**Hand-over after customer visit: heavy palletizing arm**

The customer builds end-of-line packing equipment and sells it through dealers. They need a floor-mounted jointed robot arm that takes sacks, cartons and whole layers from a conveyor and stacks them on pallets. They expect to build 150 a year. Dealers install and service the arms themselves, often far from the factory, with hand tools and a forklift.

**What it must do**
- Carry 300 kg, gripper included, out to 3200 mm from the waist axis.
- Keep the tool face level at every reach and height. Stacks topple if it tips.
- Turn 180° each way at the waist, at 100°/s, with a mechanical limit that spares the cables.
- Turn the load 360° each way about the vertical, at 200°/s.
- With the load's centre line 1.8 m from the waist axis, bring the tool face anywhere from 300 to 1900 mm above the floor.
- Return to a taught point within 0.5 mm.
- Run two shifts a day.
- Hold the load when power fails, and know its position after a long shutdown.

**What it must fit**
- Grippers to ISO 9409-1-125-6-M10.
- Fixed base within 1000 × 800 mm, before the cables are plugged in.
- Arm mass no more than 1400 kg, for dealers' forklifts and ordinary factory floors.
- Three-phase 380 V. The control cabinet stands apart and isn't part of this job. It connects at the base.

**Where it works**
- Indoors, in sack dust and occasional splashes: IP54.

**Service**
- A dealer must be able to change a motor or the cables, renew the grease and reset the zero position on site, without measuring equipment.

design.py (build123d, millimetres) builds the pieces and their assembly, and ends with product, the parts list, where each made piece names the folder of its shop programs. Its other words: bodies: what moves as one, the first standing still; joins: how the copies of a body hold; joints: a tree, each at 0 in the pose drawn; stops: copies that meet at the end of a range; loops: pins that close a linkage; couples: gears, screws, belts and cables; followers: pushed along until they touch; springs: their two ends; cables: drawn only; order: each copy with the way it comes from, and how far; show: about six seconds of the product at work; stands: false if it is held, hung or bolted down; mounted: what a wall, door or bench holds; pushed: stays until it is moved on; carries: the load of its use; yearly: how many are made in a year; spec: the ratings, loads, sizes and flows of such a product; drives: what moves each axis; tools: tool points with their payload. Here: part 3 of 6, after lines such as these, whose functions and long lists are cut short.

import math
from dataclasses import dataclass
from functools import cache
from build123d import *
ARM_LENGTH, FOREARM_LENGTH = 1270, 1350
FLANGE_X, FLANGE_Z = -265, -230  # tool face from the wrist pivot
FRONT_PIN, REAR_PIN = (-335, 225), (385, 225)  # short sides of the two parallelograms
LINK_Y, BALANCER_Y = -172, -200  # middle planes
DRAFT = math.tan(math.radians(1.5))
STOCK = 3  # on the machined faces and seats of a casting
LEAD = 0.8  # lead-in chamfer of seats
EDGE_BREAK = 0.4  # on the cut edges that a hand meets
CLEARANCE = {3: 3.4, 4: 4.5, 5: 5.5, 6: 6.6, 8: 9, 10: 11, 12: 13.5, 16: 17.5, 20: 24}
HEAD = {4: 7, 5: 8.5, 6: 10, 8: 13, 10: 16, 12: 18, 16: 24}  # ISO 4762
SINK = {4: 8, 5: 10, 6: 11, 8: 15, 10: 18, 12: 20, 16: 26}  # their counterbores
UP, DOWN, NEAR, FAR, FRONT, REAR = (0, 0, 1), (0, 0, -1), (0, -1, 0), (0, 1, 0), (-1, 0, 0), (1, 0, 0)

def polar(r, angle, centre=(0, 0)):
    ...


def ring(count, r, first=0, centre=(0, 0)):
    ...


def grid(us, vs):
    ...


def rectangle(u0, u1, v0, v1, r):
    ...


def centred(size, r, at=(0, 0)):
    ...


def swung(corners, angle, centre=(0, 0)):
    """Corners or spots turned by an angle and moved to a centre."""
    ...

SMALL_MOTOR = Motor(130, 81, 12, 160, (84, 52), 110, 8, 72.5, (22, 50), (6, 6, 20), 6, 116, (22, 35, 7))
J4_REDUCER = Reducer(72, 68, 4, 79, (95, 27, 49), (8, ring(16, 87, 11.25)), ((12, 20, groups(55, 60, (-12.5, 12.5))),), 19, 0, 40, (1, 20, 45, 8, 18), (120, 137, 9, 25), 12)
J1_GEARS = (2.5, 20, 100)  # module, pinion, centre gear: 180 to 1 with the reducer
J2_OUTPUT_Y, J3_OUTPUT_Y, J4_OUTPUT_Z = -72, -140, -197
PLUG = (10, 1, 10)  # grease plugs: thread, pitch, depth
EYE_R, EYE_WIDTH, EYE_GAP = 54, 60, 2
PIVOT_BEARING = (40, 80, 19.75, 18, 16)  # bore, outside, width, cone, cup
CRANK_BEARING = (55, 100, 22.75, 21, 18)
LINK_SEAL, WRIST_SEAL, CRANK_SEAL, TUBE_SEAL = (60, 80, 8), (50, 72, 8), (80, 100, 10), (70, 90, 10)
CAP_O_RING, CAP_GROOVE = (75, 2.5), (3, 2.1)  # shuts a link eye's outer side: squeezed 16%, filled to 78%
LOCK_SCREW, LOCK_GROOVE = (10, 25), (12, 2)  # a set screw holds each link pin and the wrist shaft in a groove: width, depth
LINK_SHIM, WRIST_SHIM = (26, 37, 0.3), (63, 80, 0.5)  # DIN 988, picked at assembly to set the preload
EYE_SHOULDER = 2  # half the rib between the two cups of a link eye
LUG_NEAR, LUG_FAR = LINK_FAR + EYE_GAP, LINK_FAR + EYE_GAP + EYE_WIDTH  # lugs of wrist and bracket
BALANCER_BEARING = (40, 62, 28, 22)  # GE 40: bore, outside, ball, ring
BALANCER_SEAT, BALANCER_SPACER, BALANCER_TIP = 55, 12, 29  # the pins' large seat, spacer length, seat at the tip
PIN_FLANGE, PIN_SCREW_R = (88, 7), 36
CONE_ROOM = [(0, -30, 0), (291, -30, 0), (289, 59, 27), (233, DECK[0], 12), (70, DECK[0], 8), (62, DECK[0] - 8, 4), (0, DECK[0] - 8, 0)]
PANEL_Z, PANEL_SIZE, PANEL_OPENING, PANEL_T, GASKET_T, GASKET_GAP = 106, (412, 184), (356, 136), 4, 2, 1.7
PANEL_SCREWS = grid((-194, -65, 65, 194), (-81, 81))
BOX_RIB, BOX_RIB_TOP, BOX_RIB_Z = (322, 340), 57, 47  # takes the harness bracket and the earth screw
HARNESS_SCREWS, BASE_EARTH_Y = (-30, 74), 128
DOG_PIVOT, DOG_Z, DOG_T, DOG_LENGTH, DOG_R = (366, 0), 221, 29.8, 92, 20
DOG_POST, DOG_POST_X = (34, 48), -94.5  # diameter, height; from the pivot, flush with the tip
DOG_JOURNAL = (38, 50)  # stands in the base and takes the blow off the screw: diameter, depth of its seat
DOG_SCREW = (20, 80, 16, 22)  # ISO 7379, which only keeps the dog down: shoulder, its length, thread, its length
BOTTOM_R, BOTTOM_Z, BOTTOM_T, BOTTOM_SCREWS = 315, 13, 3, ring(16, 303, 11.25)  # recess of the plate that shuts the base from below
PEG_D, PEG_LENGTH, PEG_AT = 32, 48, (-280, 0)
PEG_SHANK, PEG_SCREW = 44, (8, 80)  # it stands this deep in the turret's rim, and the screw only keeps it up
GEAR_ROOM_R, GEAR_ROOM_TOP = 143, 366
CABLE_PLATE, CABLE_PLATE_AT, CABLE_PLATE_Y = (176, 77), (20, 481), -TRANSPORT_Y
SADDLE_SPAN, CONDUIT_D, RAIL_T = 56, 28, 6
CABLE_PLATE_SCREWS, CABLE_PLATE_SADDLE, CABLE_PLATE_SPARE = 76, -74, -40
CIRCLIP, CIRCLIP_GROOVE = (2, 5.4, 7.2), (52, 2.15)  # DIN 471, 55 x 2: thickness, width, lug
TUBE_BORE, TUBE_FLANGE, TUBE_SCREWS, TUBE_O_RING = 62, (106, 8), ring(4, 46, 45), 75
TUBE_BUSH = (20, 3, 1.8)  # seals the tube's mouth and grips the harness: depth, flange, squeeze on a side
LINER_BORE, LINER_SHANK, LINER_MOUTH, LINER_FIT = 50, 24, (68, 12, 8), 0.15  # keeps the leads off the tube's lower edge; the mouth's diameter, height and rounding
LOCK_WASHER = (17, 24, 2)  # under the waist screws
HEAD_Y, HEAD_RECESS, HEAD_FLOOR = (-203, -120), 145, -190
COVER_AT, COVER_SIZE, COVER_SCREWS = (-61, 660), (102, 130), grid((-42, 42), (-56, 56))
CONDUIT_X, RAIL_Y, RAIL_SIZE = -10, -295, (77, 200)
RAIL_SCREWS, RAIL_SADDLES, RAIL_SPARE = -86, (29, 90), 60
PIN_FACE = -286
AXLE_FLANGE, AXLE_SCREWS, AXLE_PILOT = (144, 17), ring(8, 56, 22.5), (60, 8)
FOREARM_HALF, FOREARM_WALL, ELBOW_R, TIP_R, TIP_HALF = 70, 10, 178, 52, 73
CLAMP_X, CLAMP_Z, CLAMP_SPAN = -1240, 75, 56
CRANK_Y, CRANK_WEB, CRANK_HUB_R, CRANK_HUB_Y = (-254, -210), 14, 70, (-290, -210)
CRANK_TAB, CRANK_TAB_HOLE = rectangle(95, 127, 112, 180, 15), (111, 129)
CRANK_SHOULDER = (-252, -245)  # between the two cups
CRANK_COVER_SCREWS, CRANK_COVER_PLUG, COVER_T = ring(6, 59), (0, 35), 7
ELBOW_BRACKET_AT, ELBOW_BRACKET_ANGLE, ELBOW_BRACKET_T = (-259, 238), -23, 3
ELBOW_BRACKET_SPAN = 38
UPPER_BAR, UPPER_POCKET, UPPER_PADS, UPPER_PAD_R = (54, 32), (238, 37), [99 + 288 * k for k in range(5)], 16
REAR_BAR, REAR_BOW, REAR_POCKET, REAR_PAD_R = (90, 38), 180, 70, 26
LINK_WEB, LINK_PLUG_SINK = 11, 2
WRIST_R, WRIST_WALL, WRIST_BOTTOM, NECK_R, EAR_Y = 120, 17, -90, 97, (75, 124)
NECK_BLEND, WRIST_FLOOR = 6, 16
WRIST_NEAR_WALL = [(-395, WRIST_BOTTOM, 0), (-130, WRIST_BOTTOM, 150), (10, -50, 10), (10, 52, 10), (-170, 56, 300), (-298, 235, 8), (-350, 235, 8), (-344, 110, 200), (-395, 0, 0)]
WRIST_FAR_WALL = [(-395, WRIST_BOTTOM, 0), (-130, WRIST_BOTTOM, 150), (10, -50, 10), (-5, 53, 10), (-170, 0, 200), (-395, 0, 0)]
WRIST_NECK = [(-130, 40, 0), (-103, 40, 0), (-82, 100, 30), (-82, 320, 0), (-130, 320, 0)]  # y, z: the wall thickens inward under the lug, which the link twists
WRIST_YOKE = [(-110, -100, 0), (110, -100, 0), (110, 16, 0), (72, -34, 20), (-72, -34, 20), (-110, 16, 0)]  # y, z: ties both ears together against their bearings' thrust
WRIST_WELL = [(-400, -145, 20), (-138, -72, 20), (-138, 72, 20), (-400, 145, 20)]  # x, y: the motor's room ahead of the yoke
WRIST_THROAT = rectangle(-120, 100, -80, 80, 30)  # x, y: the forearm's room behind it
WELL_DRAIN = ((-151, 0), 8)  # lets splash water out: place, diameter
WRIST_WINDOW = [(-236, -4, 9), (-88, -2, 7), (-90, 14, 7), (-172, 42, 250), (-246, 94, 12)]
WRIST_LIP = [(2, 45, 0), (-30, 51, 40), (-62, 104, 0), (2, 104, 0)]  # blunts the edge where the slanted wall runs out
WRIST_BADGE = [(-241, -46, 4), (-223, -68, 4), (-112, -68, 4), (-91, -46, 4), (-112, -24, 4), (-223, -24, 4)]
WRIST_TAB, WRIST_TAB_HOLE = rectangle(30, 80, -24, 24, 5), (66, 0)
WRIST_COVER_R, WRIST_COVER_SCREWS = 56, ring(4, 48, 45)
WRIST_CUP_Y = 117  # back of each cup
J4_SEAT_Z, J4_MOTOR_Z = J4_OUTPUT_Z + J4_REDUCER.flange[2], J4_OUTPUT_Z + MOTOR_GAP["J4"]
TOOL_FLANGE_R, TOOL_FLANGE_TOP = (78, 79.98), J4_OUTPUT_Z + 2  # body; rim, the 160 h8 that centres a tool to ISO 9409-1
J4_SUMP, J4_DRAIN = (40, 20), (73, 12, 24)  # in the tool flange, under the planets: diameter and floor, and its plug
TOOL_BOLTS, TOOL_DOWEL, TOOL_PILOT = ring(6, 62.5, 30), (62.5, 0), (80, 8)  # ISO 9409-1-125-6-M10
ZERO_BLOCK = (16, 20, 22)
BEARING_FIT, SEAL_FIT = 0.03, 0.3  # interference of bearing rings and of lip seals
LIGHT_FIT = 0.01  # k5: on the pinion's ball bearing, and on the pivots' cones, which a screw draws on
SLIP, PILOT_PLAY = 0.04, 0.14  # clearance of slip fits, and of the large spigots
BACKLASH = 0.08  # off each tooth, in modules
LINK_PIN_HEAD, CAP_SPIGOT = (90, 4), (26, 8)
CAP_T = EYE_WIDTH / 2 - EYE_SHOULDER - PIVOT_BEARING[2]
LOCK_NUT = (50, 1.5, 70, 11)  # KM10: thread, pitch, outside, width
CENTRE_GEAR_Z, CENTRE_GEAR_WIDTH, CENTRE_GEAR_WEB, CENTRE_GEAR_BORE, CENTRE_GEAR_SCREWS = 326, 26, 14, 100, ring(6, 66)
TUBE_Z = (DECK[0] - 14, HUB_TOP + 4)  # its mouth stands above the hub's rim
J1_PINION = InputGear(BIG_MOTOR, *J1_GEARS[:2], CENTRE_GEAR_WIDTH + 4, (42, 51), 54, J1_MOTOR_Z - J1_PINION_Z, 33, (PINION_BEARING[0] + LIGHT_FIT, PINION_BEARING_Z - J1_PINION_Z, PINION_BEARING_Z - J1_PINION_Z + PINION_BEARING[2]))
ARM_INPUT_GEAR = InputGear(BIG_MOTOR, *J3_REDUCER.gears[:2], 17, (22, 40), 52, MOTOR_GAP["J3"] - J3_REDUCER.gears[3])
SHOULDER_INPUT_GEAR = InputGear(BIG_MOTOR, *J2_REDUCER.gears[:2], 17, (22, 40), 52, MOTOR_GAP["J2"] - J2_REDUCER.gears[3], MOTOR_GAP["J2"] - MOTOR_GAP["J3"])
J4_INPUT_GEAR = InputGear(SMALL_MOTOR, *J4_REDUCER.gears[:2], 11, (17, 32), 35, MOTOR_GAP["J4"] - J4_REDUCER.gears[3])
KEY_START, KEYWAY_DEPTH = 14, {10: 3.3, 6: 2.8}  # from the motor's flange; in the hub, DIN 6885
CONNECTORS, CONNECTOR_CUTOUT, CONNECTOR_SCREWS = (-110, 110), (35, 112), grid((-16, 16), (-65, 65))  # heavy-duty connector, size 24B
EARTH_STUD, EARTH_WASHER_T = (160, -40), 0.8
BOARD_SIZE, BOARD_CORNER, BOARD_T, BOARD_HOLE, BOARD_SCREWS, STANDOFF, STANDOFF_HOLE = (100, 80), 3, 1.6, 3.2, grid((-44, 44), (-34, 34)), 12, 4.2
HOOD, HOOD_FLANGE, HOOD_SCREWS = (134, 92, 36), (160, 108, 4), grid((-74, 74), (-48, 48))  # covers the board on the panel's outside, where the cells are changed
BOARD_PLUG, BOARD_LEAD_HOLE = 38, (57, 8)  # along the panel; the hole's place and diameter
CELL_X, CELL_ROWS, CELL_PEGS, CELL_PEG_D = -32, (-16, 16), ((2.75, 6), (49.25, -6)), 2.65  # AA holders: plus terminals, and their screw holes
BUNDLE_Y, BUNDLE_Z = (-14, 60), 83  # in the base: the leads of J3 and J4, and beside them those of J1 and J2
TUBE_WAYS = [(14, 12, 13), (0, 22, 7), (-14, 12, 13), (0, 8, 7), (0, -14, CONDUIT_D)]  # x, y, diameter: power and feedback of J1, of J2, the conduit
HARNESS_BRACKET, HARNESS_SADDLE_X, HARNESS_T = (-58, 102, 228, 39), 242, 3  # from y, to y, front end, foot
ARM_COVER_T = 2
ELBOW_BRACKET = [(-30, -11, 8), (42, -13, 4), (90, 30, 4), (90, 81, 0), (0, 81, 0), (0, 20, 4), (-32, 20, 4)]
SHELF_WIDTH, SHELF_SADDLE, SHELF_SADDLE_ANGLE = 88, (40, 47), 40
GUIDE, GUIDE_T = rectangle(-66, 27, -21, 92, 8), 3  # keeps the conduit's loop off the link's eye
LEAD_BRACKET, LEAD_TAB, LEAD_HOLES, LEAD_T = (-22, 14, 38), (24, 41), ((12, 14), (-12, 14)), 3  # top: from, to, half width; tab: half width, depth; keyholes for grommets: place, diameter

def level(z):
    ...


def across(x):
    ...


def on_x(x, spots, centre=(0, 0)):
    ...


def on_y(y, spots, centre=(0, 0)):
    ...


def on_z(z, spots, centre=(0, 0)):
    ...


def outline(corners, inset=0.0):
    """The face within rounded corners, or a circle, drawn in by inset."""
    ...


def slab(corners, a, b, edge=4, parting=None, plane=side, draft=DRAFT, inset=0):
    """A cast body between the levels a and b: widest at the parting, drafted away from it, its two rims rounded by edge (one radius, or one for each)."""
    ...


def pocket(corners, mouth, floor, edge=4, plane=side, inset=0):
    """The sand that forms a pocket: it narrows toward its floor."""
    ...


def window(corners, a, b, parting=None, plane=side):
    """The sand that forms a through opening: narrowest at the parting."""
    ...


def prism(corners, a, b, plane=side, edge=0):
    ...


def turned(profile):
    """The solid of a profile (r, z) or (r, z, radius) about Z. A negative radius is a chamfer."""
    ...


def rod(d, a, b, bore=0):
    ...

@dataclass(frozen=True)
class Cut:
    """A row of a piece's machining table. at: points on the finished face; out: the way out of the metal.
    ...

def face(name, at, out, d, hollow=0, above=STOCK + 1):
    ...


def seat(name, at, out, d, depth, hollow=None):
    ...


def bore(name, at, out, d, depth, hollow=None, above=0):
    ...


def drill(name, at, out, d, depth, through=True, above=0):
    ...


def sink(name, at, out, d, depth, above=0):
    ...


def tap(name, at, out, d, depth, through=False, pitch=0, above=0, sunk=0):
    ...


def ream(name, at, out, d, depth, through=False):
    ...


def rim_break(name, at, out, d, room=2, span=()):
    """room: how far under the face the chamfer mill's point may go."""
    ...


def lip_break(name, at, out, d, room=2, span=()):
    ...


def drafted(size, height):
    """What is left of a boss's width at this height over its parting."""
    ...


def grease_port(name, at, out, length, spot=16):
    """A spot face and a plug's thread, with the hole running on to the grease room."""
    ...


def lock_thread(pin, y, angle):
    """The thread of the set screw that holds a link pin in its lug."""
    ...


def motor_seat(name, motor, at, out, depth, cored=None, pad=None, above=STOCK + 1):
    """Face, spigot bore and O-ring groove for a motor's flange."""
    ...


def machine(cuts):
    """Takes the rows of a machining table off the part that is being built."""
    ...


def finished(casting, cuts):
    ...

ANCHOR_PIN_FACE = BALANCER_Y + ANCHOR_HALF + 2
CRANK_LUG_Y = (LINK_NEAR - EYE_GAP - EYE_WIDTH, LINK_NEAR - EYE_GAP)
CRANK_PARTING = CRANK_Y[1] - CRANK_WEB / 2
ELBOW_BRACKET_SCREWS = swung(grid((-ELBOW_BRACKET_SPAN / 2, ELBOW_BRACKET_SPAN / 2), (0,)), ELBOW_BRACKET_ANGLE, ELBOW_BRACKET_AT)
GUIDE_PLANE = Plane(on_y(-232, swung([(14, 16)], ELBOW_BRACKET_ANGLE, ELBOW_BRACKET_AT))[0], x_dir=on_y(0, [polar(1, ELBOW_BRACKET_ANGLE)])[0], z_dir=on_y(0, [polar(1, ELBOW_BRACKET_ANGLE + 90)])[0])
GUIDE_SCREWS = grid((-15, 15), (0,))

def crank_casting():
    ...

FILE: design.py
CRANK_CUTS = [
    face("hub, near face", [(0, CRANK_HUB_Y[0], 0)], NEAR, 2 * CRANK_HUB_R + 6, 82),
    bore("shoulder", [(0, CRANK_HUB_Y[0], 0)], NEAR, CRANK_BEARING[1] - 9, CRANK_SHOULDER[1] - CRANK_HUB_Y[0] + 1, 82),
    seat("outer cup", [(0, CRANK_HUB_Y[0], 0)], NEAR, CRANK_BEARING[1] - BEARING_FIT, CRANK_SHOULDER[0] - CRANK_HUB_Y[0], CRANK_BEARING[1] - 10),
    tap("cover screws", on_y(CRANK_HUB_Y[0], CRANK_COVER_SCREWS), NEAR, 5, 12),
    face("lugs, near faces", on_y(CRANK_LUG_Y[0], [FRONT_PIN, REAR_PIN]), NEAR, 2 * EYE_R + 6, LINK_SEAL[0] - 10),
    Cut("pin bores", "mouth", on_y(CRANK_LUG_Y[0], [FRONT_PIN, REAR_PIN]), NEAR, LINK_SEAL[0]),
    face("bracket pad", on_y(CRANK_LUG_Y[0], swung([(6, 2)], ELBOW_BRACKET_ANGLE, ELBOW_BRACKET_AT)), NEAR, 84),
    tap("bracket screws", on_y(CRANK_LUG_Y[0], ELBOW_BRACKET_SCREWS), NEAR, 8, 16),
    tap("tie thread", on_y(CRANK_Y[1] - CRANK_WEB - 9, [CRANK_TAB_HOLE]), NEAR, 10, CRANK_WEB + 10, True),
    face("hub, far face", [(0, CRANK_HUB_Y[1], 0)], FAR, 2 * CRANK_HUB_R + 6, 82, STOCK + 1),
    seat("inner cup and seal", [(0, CRANK_HUB_Y[1], 0)], FAR, CRANK_BEARING[1] - BEARING_FIT, CRANK_HUB_Y[1] - CRANK_SHOULDER[1], 82),
    face("lugs, far faces", on_y(CRANK_LUG_Y[1], [FRONT_PIN, REAR_PIN]), FAR, 2 * EYE_R + 6, LINK_SEAL[0] - 10),
    seat("pin bores", on_y(CRANK_LUG_Y[1], [FRONT_PIN, REAR_PIN]), FAR, LINK_SEAL[0], EYE_WIDTH + STOCK + 1, LINK_SEAL[0] - 10),
    rim_break("hub", [(0, CRANK_HUB_Y[0], 0)], NEAR, drafted(2 * CRANK_HUB_R + 2, CRANK_HUB_Y[0] - CRANK_PARTING)),
    *[rim_break(f"{name} lug", on_y(y, [pin]), out, drafted(2 * EYE_R + 2, y - CRANK_PARTING), span=span) for name, pin, y, out, span in (
        ("front", FRONT_PIN, CRANK_LUG_Y[0], NEAR, (35, 360)), ("rear", REAR_PIN, CRANK_LUG_Y[0], NEAR, ()), ("front", FRONT_PIN, CRANK_LUG_Y[1], FAR, ()), ("rear", REAR_PIN, CRANK_LUG_Y[1], FAR, ()))],
    face("guide pad", [tuple(GUIDE_PLANE.origin + Vector(NEAR) * 6)], tuple(GUIDE_PLANE.z_dir), (100, 62), above=5),
    tap("guide screws", [tuple(GUIDE_PLANE.from_local_coords((u, v, 0))) for u, v in GUIDE_SCREWS], tuple(GUIDE_PLANE.z_dir), 6, 12),
    lock_thread(REAR_PIN, sum(CRANK_LUG_Y) / 2, 60), lock_thread(FRONT_PIN, sum(CRANK_LUG_Y) / 2, 225),
]


def make_bell_crank():
    return finished(crank_casting(), CRANK_CUTS)


def link_eyes(eyes):
    """Adds the two cast eyes to the link that is being built."""
    for eye in eyes:
        add(slab((*eye, EYE_R + 0.5), -EYE_WIDTH / 2 - STOCK, EYE_WIDTH / 2 + STOCK, 0))
        add(window((*eye, PIVOT_BEARING[1] / 2 - 4 - STOCK), -EYE_WIDTH, EYE_WIDTH), mode=Mode.SUBTRACT)


def link_cuts(eyes, plug_way):
    cup, rib = PIVOT_BEARING[1] - BEARING_FIT, PIVOT_BEARING[1] - 8
    cuts = []
    for out in (NEAR, FAR):
        cuts += [face("eye faces", on_y(out[1] * EYE_WIDTH / 2, eyes), out, 2 * EYE_R + 4, rib - 8), seat("cups", on_y(out[1] * EYE_WIDTH / 2, eyes), out, cup, EYE_WIDTH / 2 - EYE_SHOULDER, rib - 8),
                 rim_break("eyes", on_y(out[1] * EYE_WIDTH / 2, eyes), out, drafted(2 * EYE_R + 1, EYE_WIDTH / 2))]
    cuts.append(bore("ribs", on_y(-EYE_SHOULDER, eyes), NEAR, rib, 2 * EYE_SHOULDER + 1))
    for eye, way in zip(eyes, plug_way):
        at, out = on_y(0, [polar(EYE_R, way, eye)]), on_y(0, [polar(1, way)])[0]
        cuts += [tap("grease plug", at, out, 6, LINK_PLUG_SINK + 7.5, above=1, sunk=LINK_PLUG_SINK), drill("grease way", at, out, 3, 20)]
    return cuts


UPPER_EYES, REAR_EYES = [(0, 0), (FOREARM_LENGTH, 0)], [(0, 0), (0, ARM_LENGTH)]
UPPER_LINK_CUTS, REAR_LINK_CUTS = link_cuts(UPPER_EYES, (90, 90)), link_cuts(REAR_EYES, (140, 180))


@cache
def upper_link_casting():
    deep, wide = UPPER_BAR
    with BuildPart() as link:
        add(slab(rectangle(30, FOREARM_LENGTH - 30, -deep / 2, deep / 2, 6), -wide / 2, wide / 2, 3))
        for way in (-1, 1):
            with Locations(*[((a + b) / 2, 0, 0) for a, b in zip(UPPER_PADS, UPPER_PADS[1:])]):
                add(pocket(rectangle(-UPPER_POCKET[0] / 2, UPPER_POCKET[0] / 2, -UPPER_POCKET[1] / 2, UPPER_POCKET[1] / 2, 18), way * (wide / 2 + 1), way * LINK_WEB / 2, 4), mode=Mode.SUBTRACT)
        with Locations(*[(x, 0, 0) for x in UPPER_PADS]):
            add(slab((0, 0, UPPER_PAD_R), -wide / 2 - 3, wide / 2 + 3, 0))
        link_eyes(UPPER_EYES)
    return link.part


def make_upper_link():
    return finished(upper_link_casting(), UPPER_LINK_CUTS)


BOW_R = (REAR_BOW ** 2 + ARM_LENGTH ** 2 / 4) / (2 * REAR_BOW)
BOW_CENTRE = (REAR_BOW - BOW_R, ARM_LENGTH / 2)
BOW_ANGLE = math.degrees(math.asin(ARM_LENGTH / 2 / BOW_R))  # from its middle to an eye
BOW_STEP = 17.9  # degrees from pad to pad
REAR_PADS = [polar(BOW_R, BOW_STEP * k, BOW_CENTRE) for k in (-1.5, -0.5, 0.5, 1.5)]


@cache
def rear_link_casting():
    deep, wide = REAR_BAR
    lean, half = DRAFT * wide / 2, BOW_STEP / 2 - 1.65
    section = [(BOW_R - deep / 2 + lean, -wide / 2, 4), (BOW_R + deep / 2 - lean, -wide / 2, 4), (BOW_R + deep / 2, 0, 0), (BOW_R + deep / 2 - lean, wide / 2, 4), (BOW_R - deep / 2 + lean, wide / 2, 4), (BOW_R - deep / 2, 0, 0)]
    inner, outer = BOW_R - REAR_POCKET / 2, BOW_R + REAR_POCKET / 2
    recess = [(*polar(outer, -half), 11), (outer / math.cos(math.radians(half)), 0, 0.9 * outer), (*polar(outer, half), 11),
              (*polar(inner, half), 11), (inner / math.cos(math.radians(half)), 0, 0.9 * inner), (*polar(inner, -half), 11)]
    with BuildPart() as link:
        with Locations(Pos(BOW_CENTRE[0], 0, BOW_CENTRE[1]) * Rot(0, BOW_ANGLE - 0.5, 0)):
            add(revolve(outline(section), Axis((0, 0, 0), NEAR), 2 * BOW_ANGLE - 1, mode=Mode.PRIVATE))
        for way, k in grid((-1, 1), (-1, 0, 1)):
            add(pocket(swung(recess, BOW_STEP * k, BOW_CENTRE), way * (wide / 2 + 1), way * LINK_WEB / 2, 4), mode=Mode.SUBTRACT)
        with Locations(*on_y(0, REAR_PADS)):
            add(slab((0, 0, REAR_PAD_R), -wide / 2 - 3, wide / 2 + 3, 0))
        link_eyes(REAR_EYES)
    return link.part


def make_rear_link():
    return finished(rear_link_casting(), REAR_LINK_CUTS)


# ---------------------------------------------------------------- wrist

J4_AT = (FLANGE_X, 0)


def wrist_plan(r, end):
    """The wrist from above: round about J4, with two straight sides."""
    with BuildSketch() as plan:
        with Locations(J4_AT):
            Circle(r)
            Rectangle(end - FLANGE_X, 2 * r, align=(Align.MIN, Align.CENTER))
    return plan.sketch

@cache
def wrist_casting():
    floor = WRIST_BOTTOM + WRIST_FLOOR
    with BuildPart() as wrist:
        add(slab(WRIST_NEAR_WALL, 0, -WRIST_R - 2, 0, 0, draft=DRAFT * 0.7))
        add(slab(WRIST_FAR_WALL, 0, WRIST_R + 2, 0, 0, draft=DRAFT * 0.7))
        extrude(level(-100) * wrist_plan(WRIST_R, 60), 400, mode=Mode.INTERSECT)
        inside = extrude(level(floor) * wrist_plan(WRIST_R - WRIST_WALL, 60), 400, mode=Mode.PRIVATE)
        yoke = prism(WRIST_YOKE, FLANGE_X, 20, across) - prism(WRIST_WELL, floor, 40, level, (6, 0))
        add(inside - prism(WRIST_NECK, -400, -150, across) - yoke, mode=Mode.SUBTRACT)
        add(prism(WRIST_THROAT, -100, 0, level), mode=Mode.SUBTRACT)
        add(window(WRIST_WINDOW, -WRIST_R - 1, -80, -80), mode=Mode.SUBTRACT)
        add(slab(WRIST_BADGE, -WRIST_R - 1, -WRIST_R + 3, 0, -WRIST_R - 1), mode=Mode.SUBTRACT)
        for way in (-1, 1):
            add(slab((0, 0, WRIST_COVER_R + 1), way * (EAR_Y[0] + 1), way * (EAR_Y[1] + STOCK), (2, 0), 0))
        add(slab(WRIST_TAB, -WRIST_R + 2, -EAR_Y[0] - 6, 2, 0))
        add(slab((*FRONT_PIN, EYE_R + 1), LUG_NEAR - STOCK, LUG_FAR + STOCK, 0, 0))
        with Locations(J4_AT):
            add(turned([(0, J4_SEAT_Z - STOCK), (NECK_R, J4_SEAT_Z - STOCK), (NECK_R, WRIST_BOTTOM - 2.5, NECK_BLEND), (WRIST_R - 6, WRIST_BOTTOM + 4), (0, WRIST_BOTTOM + 4)]))
            pilot_r, spigot_r, roof = J4_REDUCER.case_r - STOCK, SMALL_MOTOR.spigot / 2 - STOCK, J4_OUTPUT_Z + J4_REDUCER.length + 12
            add(turned([(0, -160), (pilot_r, -160), (pilot_r, roof, 4), (spigot_r, roof), (spigot_r, floor), (0, floor)]), mode=Mode.SUBTRACT)
        add(prism(swung(rectangle(*[way * (SMALL_MOTOR.frame / 2 - 2) for way in (-1, 1, -1, 1)], 8), 0, J4_AT), J4_MOTOR_Z + STOCK, floor + 1, level), mode=Mode.SUBTRACT)
        add(prism((0, 0, WRIST_SEAL[1] / 2 - STOCK - 2), -140, 140), mode=Mode.SUBTRACT)
        add(window((*FRONT_PIN, LINK_SEAL[0] / 2 - STOCK - 2), LUG_NEAR - 5, -20, LUG_FAR), mode=Mode.SUBTRACT)
        add(prism(WRIST_LIP, -400, -335, across), mode=Mode.SUBTRACT)
    return wrist.part


J4_MOTOR_BOLTS = on_z(J4_MOTOR_Z, ring(4, SMALL_MOTOR.bolt_r, 45, J4_AT))
WRIST_CUTS = [
    *[cut for out in (NEAR, FAR) for at in [[(0, out[1] * EAR_Y[1], 0)]] for cut in (
        face("ear face", at, out, 2 * WRIST_COVER_R + 6, WRIST_SEAL[1] - 12),
        seat("cup", at, out, PIVOT_BEARING[1] - BEARING_FIT, EAR_Y[1] - WRIST_CUP_Y + PIVOT_BEARING[2] + 4, WRIST_SEAL[1] - 12),
        bore("seal", at, out, WRIST_SEAL[1], EAR_Y[1] - EAR_Y[0], WRIST_SEAL[1] - 12),
        tap("cover screws", on_y(at[0][1], WRIST_COVER_SCREWS), out, 5, 12))],
    face("lug, near face", on_y(LUG_NEAR, [FRONT_PIN]), NEAR, 2 * EYE_R + 6, LINK_SEAL[0] - 10),
    seat("pin bore", on_y(LUG_NEAR, [FRONT_PIN]), NEAR, LINK_SEAL[0], EYE_WIDTH + 1, LINK_SEAL[0] - 10),
    ream("zero pin", on_y(-WRIST_R + 2, [WRIST_TAB_HOLE]), NEAR, 10, WRIST_R - EAR_Y[0] - 7, True),
    face("lug, far face", on_y(LUG_FAR, [FRONT_PIN]), FAR, 2 * EYE_R + 6, LINK_SEAL[0] - 10, 24),
    Cut("pin bore", "mouth", on_y(LUG_FAR, [FRONT_PIN]), FAR, LINK_SEAL[0]),
    face("J4 reducer face", on_z(J4_SEAT_Z, [J4_AT]), DOWN, 2 * NECK_R + 4, 2 * (J4_REDUCER.case_r - STOCK - 1)),
    seat("J4 reducer pilot", on_z(J4_SEAT_Z, [J4_AT]), DOWN, 2 * J4_REDUCER.case_r, 25),
    rim_break("lug", on_y(LUG_NEAR, [FRONT_PIN]), NEAR, drafted(2 * EYE_R + 2, EYE_WIDTH + STOCK)),
    rim_break("lug", on_y(LUG_FAR, [FRONT_PIN]), FAR, drafted(2 * EYE_R + 2, STOCK), 1.5, (-235, 65)),
    rim_break("neck", on_z(J4_SEAT_Z, [J4_AT]), DOWN, 2 * NECK_R),
    tap("J4 reducer screws", on_z(J4_SEAT_Z, J4_REDUCER.case_bolts[1], J4_AT), DOWN, 8, 16),
    *motor_seat("J4", SMALL_MOTOR, (*J4_AT, J4_MOTOR_Z), UP, 8, pad=(SMALL_MOTOR.frame + 2, SMALL_MOTOR.frame + 2, 5), above=17),
    tap("J4 motor screws", J4_MOTOR_BOLTS, UP, 8, 15),
    drill("well drain", on_z(WRIST_BOTTOM + WRIST_FLOOR, WELL_DRAIN[:1]), UP, WELL_DRAIN[1], WRIST_FLOOR),
    *grease_port("J4 filler", [(FLANGE_X, 3 - NECK_R, -121)], NEAR, 22),
    lock_thread(FRONT_PIN, (LUG_NEAR + LUG_FAR) / 2, 60),
]


def make_wrist_housing():
    return finished(wrist_casting(), WRIST_CUTS)


# ---------------------------------------------------------------- turned and milled pieces
# Each profile is (r, z) round the section, and serves the lathe too.

CONE_SEAT = EYE_WIDTH + EYE_GAP + CAP_T  # from a link pin's head to its first cone
CAP_SEAT = EYE_WIDTH + EYE_GAP + EYE_WIDTH - CAP_T
PIN_END = CAP_SEAT - LINK_SHIM[2]  # the cap is screwed hard on the shim, and just preloads the cones
LINK_PIN_FITS = (LINK_SEAL[0] - SLIP, PIVOT_BEARING[0] + LIGHT_FIT)  # ground: seat with the seal's land, journal
PIN_GROOVE_R = LINK_SEAL[0] / 2 - LOCK_GROOVE[1]


def link_pin_profile():
    head, land, journal = (d / 2 for d in (LINK_PIN_HEAD[0], *LINK_PIN_FITS))
    near, far = ((EYE_WIDTH + way * LOCK_GROOVE[0]) / 2 for way in (-1, 1))
    return [(0, -LINK_PIN_HEAD[1]), (head - 0.5, -LINK_PIN_HEAD[1]), (head, 0.5 - LINK_PIN_HEAD[1]), (head, 0), (land, 0), (land, near), (PIN_GROOVE_R, near), (PIN_GROOVE_R, far), (land, far),
            (land, CONE_SEAT - 1.5), (land - 1, CONE_SEAT), (journal, CONE_SEAT), (journal, PIN_END - 1), (journal - 1, PIN_END), (0, PIN_END)]


LINK_PIN_CUTS = [sink("cap spigot", [(0, 0, PIN_END)], UP, CAP_SPIGOT[0], CAP_SPIGOT[1] + 1), tap("cap screw", [(0, 0, PIN_END - CAP_SPIGOT[1] - 1)], UP, 10, 22)]


def make_link_pin():
    return finished(turned(link_pin_profile()), LINK_PIN_CUTS)


CAP_GROOVE_Z = CAP_T - 3.5


def link_cap_profile():
    spigot, outside, seat_z = CAP_SPIGOT[0] / 2 - 0.05, PIVOT_BEARING[1] / 2 - 0.3, CAP_T - 10.5
    root, near, far = PIVOT_BEARING[1] / 2 - CAP_GROOVE[1], CAP_GROOVE_Z - CAP_GROOVE[0] / 2, CAP_GROOVE_Z + CAP_GROOVE[0] / 2
    return [(5.5, -CAP_SPIGOT[1]), (spigot - 0.5, -CAP_SPIGOT[1]), (spigot, 0.5 - CAP_SPIGOT[1]), (spigot, 0), (26, 0), (26, 1.5), (outside, 1.5),
            (outside, near), (root, near), (root, far), (outside, far), (outside, CAP_T - 0.5), (outside - 0.5, CAP_T), (9, CAP_T), (9, seat_z), (5.5, seat_z)]


def make_link_cap():
    return turned(link_cap_profile())


AXLE_CONE_SEAT = HEAD_FLOOR - CRANK_SHOULDER[1] - CRANK_BEARING[2]
AXLE_NUT_SEAT = HEAD_FLOOR - CRANK_SHOULDER[0] + CRANK_BEARING[2]
AXLE_END = AXLE_NUT_SEAT + LOCK_NUT[3] + 1.25
AXLE_THREAD = (AXLE_NUT_SEAT - 0.75, AXLE_END)
AXLE_FITS = (CRANK_SEAL[0], CRANK_BEARING[0] + BEARING_FIT)  # ground: seal land, journal


def crank_axle_profile():
    pilot, flange, land, journal, thread = (d / 2 for d in (AXLE_PILOT[0] - SLIP, AXLE_FLANGE[0], *AXLE_FITS, LOCK_NUT[0]))
    relief = AXLE_THREAD[0] - 3
    return [(0, 1 - AXLE_PILOT[1]), (pilot - 1, 1 - AXLE_PILOT[1]), (pilot, 2 - AXLE_PILOT[1]), (pilot, 0), (flange, 0), (flange, AXLE_FLANGE[1] - 1), (flange - 1, AXLE_FLANGE[1]), (land, AXLE_FLANGE[1]), (land, AXLE_CONE_SEAT - 2), (land - 1, AXLE_CONE_SEAT),
            (journal, AXLE_CONE_SEAT), (journal, relief - 1), (journal - 1, relief), (thread - 1.2, relief), (thread - 1.2, AXLE_THREAD[0]), (thread, AXLE_THREAD[0]), (thread, AXLE_END - 1), (thread - 1, AXLE_END), (0, AXLE_END)]


def screw_holes(spots, z, size, through, deep):
    """Counterbored holes, from the top at z."""
    return [sink("counterbores", on_z(z, spots), UP, SINK[size], deep), drill("screw holes", on_z(z - deep, spots), UP, CLEARANCE[size], through - deep)]


AXLE_CUTS = screw_holes(AXLE_SCREWS, AXLE_FLANGE[1], 10, AXLE_FLANGE[1], 10.5)


def make_crank_axle():
    return finished(turned(crank_axle_profile()), AXLE_CUTS)


WRIST_CONE_SEAT = WRIST_CUP_Y - PIVOT_BEARING[2]
SHAFT_GROOVE_R, CENTRE_HOLE = WRIST_SEAL[0] / 2 - LOCK_GROOVE[1], 5
SHAFT_COLLAR = (60, 4.5)  # stops on the forearm's tip, and so sets the wrist's place across the arm
WRIST_SHAFT_FITS = (WRIST_SEAL[0] - SLIP, PIVOT_BEARING[0] + LIGHT_FIT)  # ground: seat with the seals' lands, journals


def wrist_shaft_profile():
    (land, journal), end, collar_r, back = (d / 2 for d in WRIST_SHAFT_FITS), WRIST_CUP_Y - 1, SHAFT_COLLAR[0] / 2, TIP_HALF + SHAFT_COLLAR[1]
    groove = [(SHAFT_GROOVE_R, LOCK_GROOVE[0] / 2), (land, LOCK_GROOVE[0] / 2)]
    collar = [(land, TIP_HALF), (collar_r, TIP_HALF), (collar_r, back - 0.5), (collar_r - 0.5, back), (land, back)]
    tip = [(land, WRIST_CONE_SEAT - 1.5), (land - 0.6, WRIST_CONE_SEAT), (journal, WRIST_CONE_SEAT), (journal, end - 1), (journal - 1, end), (0, end)]
    return [(r, -z) for r, z in (groove + collar + tip)[::-1]] + groove + tip


def make_wrist_shaft():
    end = wrist_shaft_profile()[-1][1]
    return turned(wrist_shaft_profile()) - turned([(0, end - CENTRE_HOLE), (CENTRE_HOLE * math.tan(math.radians(30)), end), (0, end)])


def cover_profile(r, cup, reach):
    """A bearing cover: its ring reaches into the bore."""
    ring_r = (cup - PILOT_PLAY) / 2
    return [(0, 0), (ring_r - 5, 0), (ring_r - 5, -reach), (ring_r - 0.5, -reach), (ring_r, 0.5 - reach), (ring_r, 0), (r, 0), (r, COVER_T - 1), (r - 1, COVER_T), (0, COVER_T)]


CRANK_COVER = cover_profile(CRANK_HUB_R - 1, CRANK_BEARING[1], 4)
WRIST_COVER = cover_profile(WRIST_COVER_R, PIVOT_BEARING[1], EAR_Y[1] - WRIST_CUP_Y - WRIST_SHIM[2])
COVER_SINK = 3
CRANK_COVER_CUTS = [*screw_holes(CRANK_COVER_SCREWS, COVER_T, 5, COVER_T, COVER_SINK), tap("grease plug", on_z(COVER_T, [CRANK_COVER_PLUG]), UP, PLUG[0], COVER_T, True, PLUG[1])]
WRIST_COVER_CUTS = screw_holes(WRIST_COVER_SCREWS, COVER_T, 5, COVER_T, COVER_SINK)


def make_crank_cover():
    return finished(turned(CRANK_COVER), CRANK_COVER_CUTS)


def make_wrist_cover():
    return finished(turned(WRIST_COVER), WRIST_COVER_CUTS)


BALANCER_PIN_FITS = (BALANCER_SEAT - SLIP, BALANCER_BEARING[0] - SLIP)  # ground


def balancer_pin_profile(mouth):
    """z = 0 under the flange, the shank toward -z."""
    flange, large, small = (d / 2 for d in (PIN_FLANGE[0], *BALANCER_PIN_FITS))
    shoulder = BALANCER_BEARING[2] / 2 - abs(mouth - BALANCER_Y)
    tip = shoulder - BALANCER_BEARING[2] - BALANCER_SPACER - BALANCER_TIP
    return [(0, tip), (small - 1, tip), (small, tip + 2), (small, shoulder), (large - 4, shoulder), (large, shoulder + 4), (large, 0), (flange, 0), (flange, PIN_FLANGE[1] - 0.5), (flange - 0.5, PIN_FLANGE[1]), (0, PIN_FLANGE[1])]


PIN_SCREW_SINK = 4.5
BALANCER_PIN_CUTS = [*screw_holes(ring(4, PIN_SCREW_R), PIN_FLANGE[1], 6, PIN_FLANGE[1], PIN_SCREW_SINK), tap("jacking threads", on_z(PIN_FLANGE[1], ring(2, PIN_SCREW_R, 45)), UP, 6, PIN_FLANGE[1], True)]


def make_balancer_pin():
    return finished(turned(balancer_pin_profile(PIN_FACE)), BALANCER_PIN_CUTS)


def make_anchor_pin():
    return finished(turned(balancer_pin_profile(ANCHOR_PIN_FACE)), BALANCER_PIN_CUTS)


SPACER = [(BALANCER_BEARING[0] / 2 + 0.05, 0), (BALANCER_SEAT / 2 - 0.2, 0), (BALANCER_SEAT / 2 - 0.2, BALANCER_SPACER - 4), (BALANCER_SEAT / 2 - 4, BALANCER_SPACER), (BALANCER_BEARING[0] / 2 + 0.05, BALANCER_SPACER)]


def make_balancer_spacer():
    return turned(SPACER)


PEG_SINK = 25
PEG_R, PEG_WAY_R, PEG_SINK_R = (d / 2 for d in (PEG_D - SLIP, CLEARANCE[PEG_SCREW[0]], SINK[PEG_SCREW[0]]))
PEG = [(PEG_WAY_R, -PEG_SHANK), (PEG_R - 1, -PEG_SHANK), (PEG_R, 1 - PEG_SHANK), (PEG_R, PEG_LENGTH - 1), (PEG_R - 1, PEG_LENGTH),
       (PEG_SINK_R, PEG_LENGTH), (PEG_SINK_R, PEG_LENGTH - PEG_SINK), (PEG_WAY_R, PEG_LENGTH - PEG_SINK)]


def make_stop_peg():
    return turned(PEG)


DOG_SHANK = (DOG_JOURNAL[0] - 2 * SLIP, DOG_JOURNAL[1] - 1)  # diameter, length
DOG_CUTS = [drill("screw hole", [(0, 0, DOG_T)], UP, DOG_SCREW[0] + 0.5, DOG_T + DOG_SHANK[1])]


def make_stop_dog():
    with BuildPart() as dog:
        with BuildSketch():
            with Locations((-DOG_LENGTH / 2, 0)):
                RectangleRounded(DOG_LENGTH + 2 * DOG_R, 2 * DOG_R, DOG_R - 0.05)
        extrude(amount=DOG_T)
        with Locations((DOG_POST_X, 0, DOG_T)):
            Cylinder(DOG_POST[0] / 2, DOG_POST[1], align=(Align.CENTER, Align.CENTER, Align.MIN))
        Cylinder(DOG_SHANK[0] / 2, DOG_SHANK[1], align=(Align.CENTER, Align.CENTER, Align.MAX))
        machine(DOG_CUTS)
    return dog.part


TUBE_FITS = (TUBE_SEAL[0] - 2 * SLIP,)  # ground


def cable_tube_profile():
    """z = 0 on the flange's seat."""
    r, bore_r, flange, low, high = TUBE_FITS[0] / 2, TUBE_BORE / 2, TUBE_FLANGE[0] / 2, TUBE_Z[0] - GEAR_ROOM_TOP, TUBE_Z[1] - GEAR_ROOM_TOP
    return [(bore_r + 1.5, low), (r - 1, low), (r, low + 3), (r, -TUBE_FLANGE[1]), (flange, -TUBE_FLANGE[1]), (flange, 0), (r, 0), (r, high - 1), (r - 1, high), (bore_r + 1.5, high), (bore_r, high - 1.5), (bore_r, low + 1.5)]


TUBE_CUTS = [drill("screw holes", on_z(0, TUBE_SCREWS), UP, CLEARANCE[5], TUBE_FLANGE[1])]


def make_cable_tube():
    return finished(turned(cable_tube_profile()), TUBE_CUTS)


def tube_liner_profile():
    """z = 0 on the tube's lower end."""
    r, bore_r, (mouth, height, rounding) = (TUBE_BORE + LINER_FIT) / 2, LINER_BORE / 2, LINER_MOUTH
    return [(bore_r, -height, rounding), (mouth / 2, -height), (mouth / 2, 0), (r, 0), (r, LINER_SHANK - 2), (r - 1, LINER_SHANK), (bore_r, LINER_SHANK, 3)]


def make_tube_liner():
    return turned(tube_liner_profile())


TOOL_FLANGE_T = TOOL_FLANGE_TOP - FLANGE_Z
TOOL_FLANGE_FLOOR = J4_OUTPUT_Z - FLANGE_Z
TOOL_RIM, ZERO_FLAT_R, ZERO_SCREW_Z = 12, 77, 23
TOOL_FLANGE = [(0, TOOL_PILOT[1]), (TOOL_PILOT[0] / 2, TOOL_PILOT[1]), (TOOL_PILOT[0] / 2, LEAD), (TOOL_PILOT[0] / 2 + LEAD, 0), (TOOL_FLANGE_R[1] - 1, 0), (TOOL_FLANGE_R[1], 1), (TOOL_FLANGE_R[1], TOOL_RIM - EDGE_BREAK),
               (TOOL_FLANGE_R[1] - EDGE_BREAK, TOOL_RIM), (TOOL_FLANGE_R[0], TOOL_RIM), (TOOL_FLANGE_R[0], TOOL_FLANGE_T - EDGE_BREAK), (TOOL_FLANGE_R[0] - EDGE_BREAK, TOOL_FLANGE_T),
               (J4_REDUCER.output_r, TOOL_FLANGE_T), (J4_REDUCER.output_r, TOOL_FLANGE_FLOOR), (J4_SUMP[0] / 2, TOOL_FLANGE_FLOOR), (J4_SUMP[0] / 2, J4_SUMP[1]), (0, J4_SUMP[1])]
TOOL_FLANGE_CUTS = [
    sink("counterbores", on_z(0, J4_REDUCER.output_bolts[0][2]), DOWN, SINK[12], 13),
    lip_break("counterbores", on_z(0, J4_REDUCER.output_bolts[0][2]), DOWN, SINK[12]),
    drill("reducer screws", on_z(13, J4_REDUCER.output_bolts[0][2]), DOWN, CLEARANCE[12], TOOL_FLANGE_FLOOR - 13),
    tap("tool screws", on_z(0, TOOL_BOLTS), DOWN, 10, 18),
    ream("tool dowel", on_z(0, [TOOL_DOWEL]), DOWN, 10, 12),
    tap("zero block screw", [(-ZERO_FLAT_R, 0, ZERO_SCREW_Z)], FRONT, 5, 10),
    *grease_port("J4 drain", [J4_DRAIN], REAR, J4_DRAIN[0] - J4_SUMP[0] / 4),
]


def make_tool_flange():
    with BuildPart() as flange:
        add(turned(TOOL_FLANGE))
        with Locations((-ZERO_FLAT_R, 0, TOOL_RIM)):
            Box(10, 60, TOOL_FLANGE_T, align=(Align.MAX, Align.CENTER, Align.MIN), mode=Mode.SUBTRACT)
        machine(TOOL_FLANGE_CUTS)
    return flange.part


def zero_block_cuts(height):
    return screw_holes([(0, 0)], height, 5, height, 6)


def zero_block(length, width, height):
    with BuildPart() as block:
        Box(length, width, height, align=(Align.CENTER, Align.CENTER, Align.MIN))
        fillet(block.edges().filter_by(Axis.Z), 2)
        with Locations((0, 0, height)):  # the line that J4 is zeroed by
            Box(length, 1, 1, mode=Mode.SUBTRACT)
        machine(zero_block_cuts(height))
    return block.part


CASE_MARK, FLANGE_MARK = (ZERO_BLOCK[0], ZERO_BLOCK[1], 24), (ZERO_BLOCK[2] - 2, ZERO_BLOCK[1], 18)
CASE_MARK_R = J4_REDUCER.case_r + 1 + ZERO_BLOCK[0] / 2


def make_case_zero_block():
    return zero_block(*CASE_MARK)


def make_flange_zero_block():
    return zero_block(*FLANGE_MARK)


# ---------------------------------------------------------------- gears

@cache
def gear_face(module, teeth):
    """Involute teeth of 20 degrees, the first on +x."""
    pitch_r = module * teeth / 2
    base, tip, root = pitch_r * math.cos(math.radians(20)), pitch_r + module, pitch_r - 1.25 * module
    involute = lambda r: math.tan(math.acos(min(base / r, 1))) - math.acos(min(base / r, 1))
    half = lambda r: math.degrees((math.pi / 2 - BACKLASH) / teeth + involute(pitch_r) - involute(r))
    start = max(base, root + 0.3 * module)
    flank = [(r, half(r)) for r in (start + (tip - start) * t for t in (0, 0.4, 1))]
    foot = (root, half(start) + math.degrees(0.2 * module / root))
    edges = []
    for k in range(teeth):
        at = lambda corner, way, k=k: polar(corner[0], 360 * k / teeth + way * corner[1])
        edges += [Edge.make_line(at(foot, -1), at(flank[0], -1)), Edge.make_three_point_arc(*(at(c, -1) for c in flank)), Edge.make_line(at(flank[2], -1), at(flank[2], 1)),
                  Edge.make_three_point_arc(*(at(c, 1) for c in flank[::-1])), Edge.make_line(at(flank[0], 1), at(foot, 1)), Edge.make_line(at(foot, 1), at(foot, -1, k + 1))]
    return Face(Wire(edges))


def input_gear_profile(gear):
    """The turned blank, without its key relief."""
    tip, neck, sleeve, shaft, way = gear.module * (gear.teeth / 2 + 1), gear.neck[0] / 2, gear.sleeve / 2, gear.motor.shaft[0] / 2, CLEARANCE[gear.motor.draw_screw] / 2
    outside = [(sleeve - 2, gear.neck[1]), (sleeve, gear.neck[1] + 2)]
    if gear.journal:
        d, start, end = gear.journal
        root, clip = CIRCLIP_GROOVE[0] / 2, end + CIRCLIP_GROOVE[1]
        outside = [(d / 2 + 0.5, gear.neck[1]), (d / 2 + 3, start - 1), (d / 2 + 3, start), (d / 2, start), (d / 2, end), (root, end), (root, clip), (d / 2, clip), (d / 2, clip + 4.5), (sleeve, clip + 6.5)]
    mouth = [(way, gear.screw_z), (SINK[8] / 2, gear.screw_z), (SINK[8] / 2, 0)] if gear.screw_z else [(way, 0)]
    return [(tip, 0), (tip, gear.width), (neck, gear.width), (neck, gear.neck[1]), *outside, (sleeve, gear.length - 0.5), (sleeve - 0.5, gear.length), (shaft + 0.5, gear.length), (shaft, gear.length - 0.5), (shaft, gear.shaft_z), (way, gear.shaft_z), *mouth]


def keyway(gear):
    """Width, reach from the axis, and where it ends in the broach's relief."""
    width, _, length = gear.motor.key
    return width, gear.motor.shaft[0] / 2 + KEYWAY_DEPTH[width], gear.flange_z - KEY_START - length - 2


def key_relief(gear):
    """Diameter and ends of the groove that the broach runs out in."""
    width, reach, end = keyway(gear)
    return round(2 * math.hypot(reach, width / 2) + 0.4, 1), end - 5, end


def input_gear(gear):
    width, reach, end = keyway(gear)
    with BuildPart() as piece:
        add(turned(input_gear_profile(gear)))
        extrude(Face(Wire.make_circle(40)) - gear_face(gear.module, gear.teeth), gear.width, UP, mode=Mode.SUBTRACT)
        add(rod(*key_relief(gear)), mode=Mode.SUBTRACT)
        with Locations((0, 0, end - 1)):
            Box(reach, width, gear.length, align=(Align.MIN, Align.CENTER, Align.MIN), mode=Mode.SUBTRACT)
    return piece.part


def make_j1_pinion():
    return input_gear(J1_PINION)


def make_arm_input_gear():
    return input_gear(ARM_INPUT_GEAR)


def make_shoulder_input_gear():
    return input_gear(SHOULDER_INPUT_GEAR)


def make_j4_input_gear():
    return input_gear(J4_INPUT_GEAR)


CENTRE_GEAR_TIP, CENTRE_GEAR_RIM = J1_GEARS[0] * (J1_GEARS[2] / 2 + 1), 110
CENTRE_GEAR = [(CENTRE_GEAR_BORE / 2 + 0.5, 0), (CENTRE_GEAR_TIP, 0), (CENTRE_GEAR_TIP, CENTRE_GEAR_WIDTH), (CENTRE_GEAR_RIM, CENTRE_GEAR_WIDTH), (CENTRE_GEAR_RIM - 4, CENTRE_GEAR_WEB), (CENTRE_GEAR_BORE / 2, CENTRE_GEAR_WEB), (CENTRE_GEAR_BORE / 2, 0.5)]
CENTRE_GEAR_CUTS = [drill("screw holes", on_z(CENTRE_GEAR_WEB, CENTRE_GEAR_SCREWS), UP, CLEARANCE[8], CENTRE_GEAR_WEB)]


def make_centre_gear():
    with BuildPart() as gear:
        extrude(gear_face(J1_GEARS[0], J1_GEARS[2]), CENTRE_GEAR_WIDTH, UP)
        add(turned([(r + 2 * (r == CENTRE_GEAR_TIP), z) for r, z in CENTRE_GEAR]), mode=Mode.INTERSECT)
        machine(CENTRE_GEAR_CUTS)
    return gear.part


# ---------------------------------------------------------------- sheet pieces

def holes(spots, d):
    return [(u, v, d / 2) for u, v in spots]


def plate(edge, cutouts, thickness, cuts=()):
    with BuildPart() as piece:
        with BuildSketch():
            add(outline(edge))
            add([outline(cutout) for cutout in cutouts], mode=Mode.SUBTRACT)
        extrude(amount=thickness)
        machine(cuts)
    return piece.part


def saddle_spots(at, angle=0):
    return swung(grid((-SADDLE_SPAN / 2, SADDLE_SPAN / 2), (0,)), angle, at)


PANEL_CONNECTOR_SCREWS = [(y + u, v) for y in CONNECTORS for u, v in CONNECTOR_SCREWS]
PANEL = (centred(PANEL_SIZE, 6), [*holes(PANEL_SCREWS, CLEARANCE[6]), *holes([EARTH_STUD], CLEARANCE[8]), *holes([(BOARD_LEAD_HOLE[0], 0)], BOARD_LEAD_HOLE[1]),
                                  *[centred(CONNECTOR_CUTOUT, 3, (y, 0)) for y in CONNECTORS]], PANEL_T,
         [tap("connector screws", on_z(PANEL_T, PANEL_CONNECTOR_SCREWS), UP, 4, PANEL_T, True), ream("standoffs", on_z(PANEL_T, BOARD_SCREWS), UP, STANDOFF_HOLE, PANEL_T, True),
          tap("hood screws", on_z(PANEL_T, HOOD_SCREWS), UP, 4, PANEL_T, True)])
PANEL_RIM = [rim_break("outline", [(0, 0, PANEL_T)], UP, (*PANEL_SIZE, 6))]
GASKET = (centred(PANEL_SIZE, 6), [*holes(PANEL_SCREWS, CLEARANCE[6]), centred((PANEL_OPENING[0], PANEL_OPENING[1] + 4), 15)], GASKET_T)
BOTTOM_PLATE = ((0, 0, BOTTOM_R - 1.5), holes(BOTTOM_SCREWS, CLEARANCE[5]), BOTTOM_T)
BOTTOM_GASKET = (BOTTOM_PLATE[0], [*BOTTOM_PLATE[1], (0, 0, CONE_ROOM[1][0])], GASKET_T)
RAIL = (centred(RAIL_SIZE, 5), holes(saddle_spots((0, RAIL_SCREWS)), CLEARANCE[8]), RAIL_T, [tap("saddle screws", on_z(RAIL_T, [spot for v in (*RAIL_SADDLES, RAIL_SPARE) for spot in saddle_spots((0, v))]), UP, 6, RAIL_T, True)])
CABLE_PLATE_SHEET = (centred(CABLE_PLATE, 5), holes(saddle_spots((CABLE_PLATE_SCREWS, 0), 90), CLEARANCE[8]) + holes(saddle_spots((CABLE_PLATE_SADDLE, 0), 90), CLEARANCE[6]), RAIL_T,
                     [tap("saddle screws", on_z(RAIL_T, saddle_spots((CABLE_PLATE_SPARE, 0), 90)), UP, 6, RAIL_T, True)])
ARM_COVER = (centred(COVER_SIZE, 6), holes(COVER_SCREWS, CLEARANCE[5]), ARM_COVER_T)
GUIDE_SHEET = (GUIDE, holes(GUIDE_SCREWS, CLEARANCE[6]), GUIDE_T)


def make_connector_panel():
    return plate(*PANEL[:3], PANEL[3] + PANEL_RIM)


def make_panel_gasket():
    return plate(*GASKET)


def make_bottom_plate():
    return plate(*BOTTOM_PLATE)


def make_bottom_gasket():
    return plate(*BOTTOM_GASKET)


def make_conduit_rail():
    return plate(*RAIL)


def make_cable_plate():
    return plate(*CABLE_PLATE_SHEET)


def make_arm_cover():
    return plate(*ARM_COVER)


def make_conduit_guide():
    return plate(*GUIDE_SHEET)


SHELF_V = ELBOW_BRACKET[3][1] + 2 * ELBOW_BRACKET_T  # top of the shelf, which is bent back over the crank on a radius of one thickness
SHELF_SCREWS = saddle_spots(SHELF_SADDLE, SHELF_SADDLE_ANGLE)  # along the bracket, and back from its outer face
ELBOW_BRACKET_HOLES = holes(grid((-ELBOW_BRACKET_SPAN / 2, ELBOW_BRACKET_SPAN / 2), (0,)), CLEARANCE[8])


def make_elbow_bracket():
    t, (u1, v, _), (u0, _, _) = ELBOW_BRACKET_T, *ELBOW_BRACKET[3:5]
    with BuildPart() as bracket:
        add(plate(ELBOW_BRACKET, ELBOW_BRACKET_HOLES, t))
        add(prism([(v - 1, 0, 0), (v + t, 0, t), (v + t, t - SHELF_WIDTH, 0), (v + 2 * t, t - SHELF_WIDTH, 0), (v + 2 * t, t, 2 * t), (v - 1, t, 0)], u0, u1, across))
        machine([drill("saddle screws", [(u, SHELF_V, t - back) for u, back in SHELF_SCREWS], FAR, CLEARANCE[6], t)])
    return bracket.part


LEAD_BRACKET_HOLES = holes(grid((0,), (-CLAMP_SPAN / 2, CLAMP_SPAN / 2)), CLEARANCE[6])
LEAD_HOLE_DEPTH = 27


def keyhole(d, mouth):
    """Corners of a hole with a narrower slot toward -u, through which a lead is laid in with its plug on."""
    neck, corner = d / 2 / math.sqrt(2), d / math.sqrt(2)
    return [(-mouth, neck, 0), (-neck, neck, 0), *[(*polar(corner, angle), d / 2 - 0.15) for angle in (90, 0, -90)], (-neck, -neck, 0), (-mouth, -neck, 0)]

def make_lead_bracket():
    t, (start, end, half), (tab, depth) = LEAD_T, LEAD_BRACKET, LEAD_TAB
    with BuildPart() as bracket:
        add(plate(rectangle(start + 2 * t, end, -half, half, 4), LEAD_BRACKET_HOLES, t))
        add(prism([(0, 0, 0), (start - t, 0, t), (start - t, -depth, 0), (start - 2 * t, -depth, 0), (start - 2 * t, t, 2 * t), (0, t, 0)], -tab, tab))
        for y, d in LEAD_HOLES:
            add(prism(swung(keyhole(d, depth), 90, (y, -LEAD_HOLE_DEPTH)), start - 3 * t, start, across), mode=Mode.SUBTRACT)
    return bracket.part


HARNESS_LEG = BOX_RIB[1] + HARNESS_T  # outer face of the leg that is screwed to the rib
HARNESS_TOP = BUNDLE_Z - CONDUIT_D / 2
HARNESS_SADDLES = [(HARNESS_SADDLE_X, y) for y in BUNDLE_Y]
HARNESS_HOLES = holes([spot for at in HARNESS_SADDLES for spot in saddle_spots(at, 90)], CLEARANCE[6])


def make_harness_bracket():
    """z = 0 under its shelf."""
    t, x, (y0, y1, front, foot) = HARNESS_T, HARNESS_LEG, HARNESS_BRACKET
    with BuildPart() as bracket:
        add(plate([(front, y0, 5), (x - 20, y0, 0), (x - 20, y1, 0), (front, y1, 5)], HARNESS_HOLES, t))
        add(prism([(x - 21, 0, 0), (x - t, 0, t), (x - t, foot + t - HARNESS_TOP, 0), (x, foot + t - HARNESS_TOP, 0), (x, t, 2 * t), (x - 21, t, 0)], y0, y1))
        machine([drill("screw holes", on_x(x, grid(HARNESS_SCREWS, (BOX_RIB_Z + t - HARNESS_TOP,))), REAR, CLEARANCE[6], t)])
    return bracket.part


def make_battery_board():
    return plate(centred(BOARD_SIZE, BOARD_CORNER), holes(BOARD_SCREWS, BOARD_HOLE) + holes([(CELL_X + u, y + v) for y in CELL_ROWS for u, v in CELL_PEGS], CELL_PEG_D), BOARD_T)


# ---------------------------------------------------------------- bought parts

def hexagon(across_flats, a, b):
    with BuildPart() as body:
        with BuildSketch(level(a)):
            RegularPolygon(across_flats / 2, 6, major_radius=False)
        extrude(amount=b - a)
    return body.part


@cache
def make_screw(d, length):
    """ISO 4762."""
    r, head = d / 2, HEAD[d] / 2
    with BuildPart() as screw:
        add(turned([(0, -length), (r - 0.6, -length), (r, 0.6 - length), (r, 0), (head, 0), (head, 0.9 * d), (head - 0.1 * d, d), (0, d)]))
        add(hexagon({4: 3, 5: 4, 6: 5, 8: 6, 10: 8, 12: 10, 16: 14}[d], 0.45 * d, d), mode=Mode.SUBTRACT)
    return screw.part


@cache
def make_set_screw(d, length):
    with BuildPart() as screw:
        add(turned([(0, -length), (d / 2 - 0.6, -length), (d / 2, 0.6 - length), (d / 2, 0), (0, 0)]))
        add(hexagon(d / 2, -d / 2, 0), mode=Mode.SUBTRACT)
    return screw.part


def make_board_screw():
    return turned([(0, -5), (1.2, -5), (1.5, -4.6), (1.5, 0), (2.8, 0), (2.8, 1.1), (1.6, 2.4), (0, 2.4)])


def make_standoff():
    """Blind, so that nothing gets under the hood through it."""
    r = STANDOFF_HOLE / 2
    return turned([(0, 0), (r + 0.02, 0), (r + 0.02, PANEL_T - 0.5), (r - 0.02, PANEL_T), (r - 0.02, STANDOFF), (1.5, STANDOFF), (1.5, STANDOFF - 4), (0, STANDOFF - 4)])


def make_earth_bolt():
    return hexagon(13, 0, 5.3) + rod(8, -25, 0)


def make_earth_nut():
    return hexagon(13, 0, 6.8) - rod(8, 0, 6.8)


def make_saddle_nut():
    """ISO 7040."""
    return hexagon(10, 0, 5.2) + turned([(0, 5), (4.7, 5), (4.7, 6.3), (4, 7), (0, 7)]) - rod(6, 0, 7)


def make_earth_washer():
    with BuildPart() as washer:
        add(rod(15, 0, EARTH_WASHER_T, 8.4))
        with PolarLocations(7.5, 14):
            Box(3.5, 0.6, 3, mode=Mode.SUBTRACT)
    return washer.part


def make_lock_washer():
    """Pressed flat."""
    return rod(LOCK_WASHER[1], 0, LOCK_WASHER[2], LOCK_WASHER[0])


def make_hood():
    """z = 0 on its gasket."""
    with BuildPart() as hood:
        add(plate(centred(HOOD_FLANGE[:2], 6), holes(HOOD_SCREWS, CLEARANCE[4]), HOOD_FLANGE[2]))
        add(prism(centred(HOOD[:2], 6), 0, HOOD[2], level))
        add(slab(centred(HOOD[:2], 6), 0, HOOD[2] - 3, 0, plane=level, draft=0, inset=3), mode=Mode.SUBTRACT)
    return hood.part


def make_hood_gasket():
    return plate(centred(HOOD_FLANGE[:2], 6), [*holes(HOOD_SCREWS, CLEARANCE[4]), centred((HOOD[0] - 6, HOOD[1] - 6), 3)], GASKET_T)


def grommet(hole, sheet):
    r, lip = hole / 2, 2
    return turned([(r - 2.5, -lip), (r + 1.5, -lip), (r + 1.5, 0), (r, 0), (r, sheet), (r + 1, sheet), (r, sheet + lip), (r - 2.5, sheet + lip)])


def make_grommet():
    return grommet(LEAD_HOLES[0][1], LEAD_T)


def make_panel_grommet():
    return grommet(BOARD_LEAD_HOLE[1], PANEL_T)


def make_tube_bush():
    """z = 0 on the tube's mouth. Its slits are left out"""
    depth, flange, squeeze = TUBE_BUSH
    r = TUBE_BORE / 2 + squeeze
    with BuildPart() as bush:
        add(turned([(0, -depth), (r, -depth, -3), (r, 0), (TUBE_SEAL[0] / 2, 0), (TUBE_SEAL[0] / 2, flange, -1), (0, flange)]))
        for x, y, d in TUBE_WAYS:
            with Locations((x, y)):
                Hole(d / 2)
    return bush.part


def make_circlip():
    (thickness, width, lug), r = CIRCLIP, CIRCLIP_GROOVE[0] / 2
    with BuildPart() as clip:
        with BuildSketch():
            with Locations((0, 0.2 * width)):
                Circle(r + 0.8 * width)
            with Locations((0, -r)):
                Rectangle(17, 2 * lug)
            Circle(r + lug, mode=Mode.INTERSECT)
            Circle(r, mode=Mode.SUBTRACT)
            with Locations((0, -r)):
                Rectangle(7, 3 * lug, mode=Mode.SUBTRACT)
            with Locations(*grid((-6, 6), (-r - lug / 2,))):
                Circle(1.25, mode=Mode.SUBTRACT)
        extrude(amount=thickness)
    return clip.part
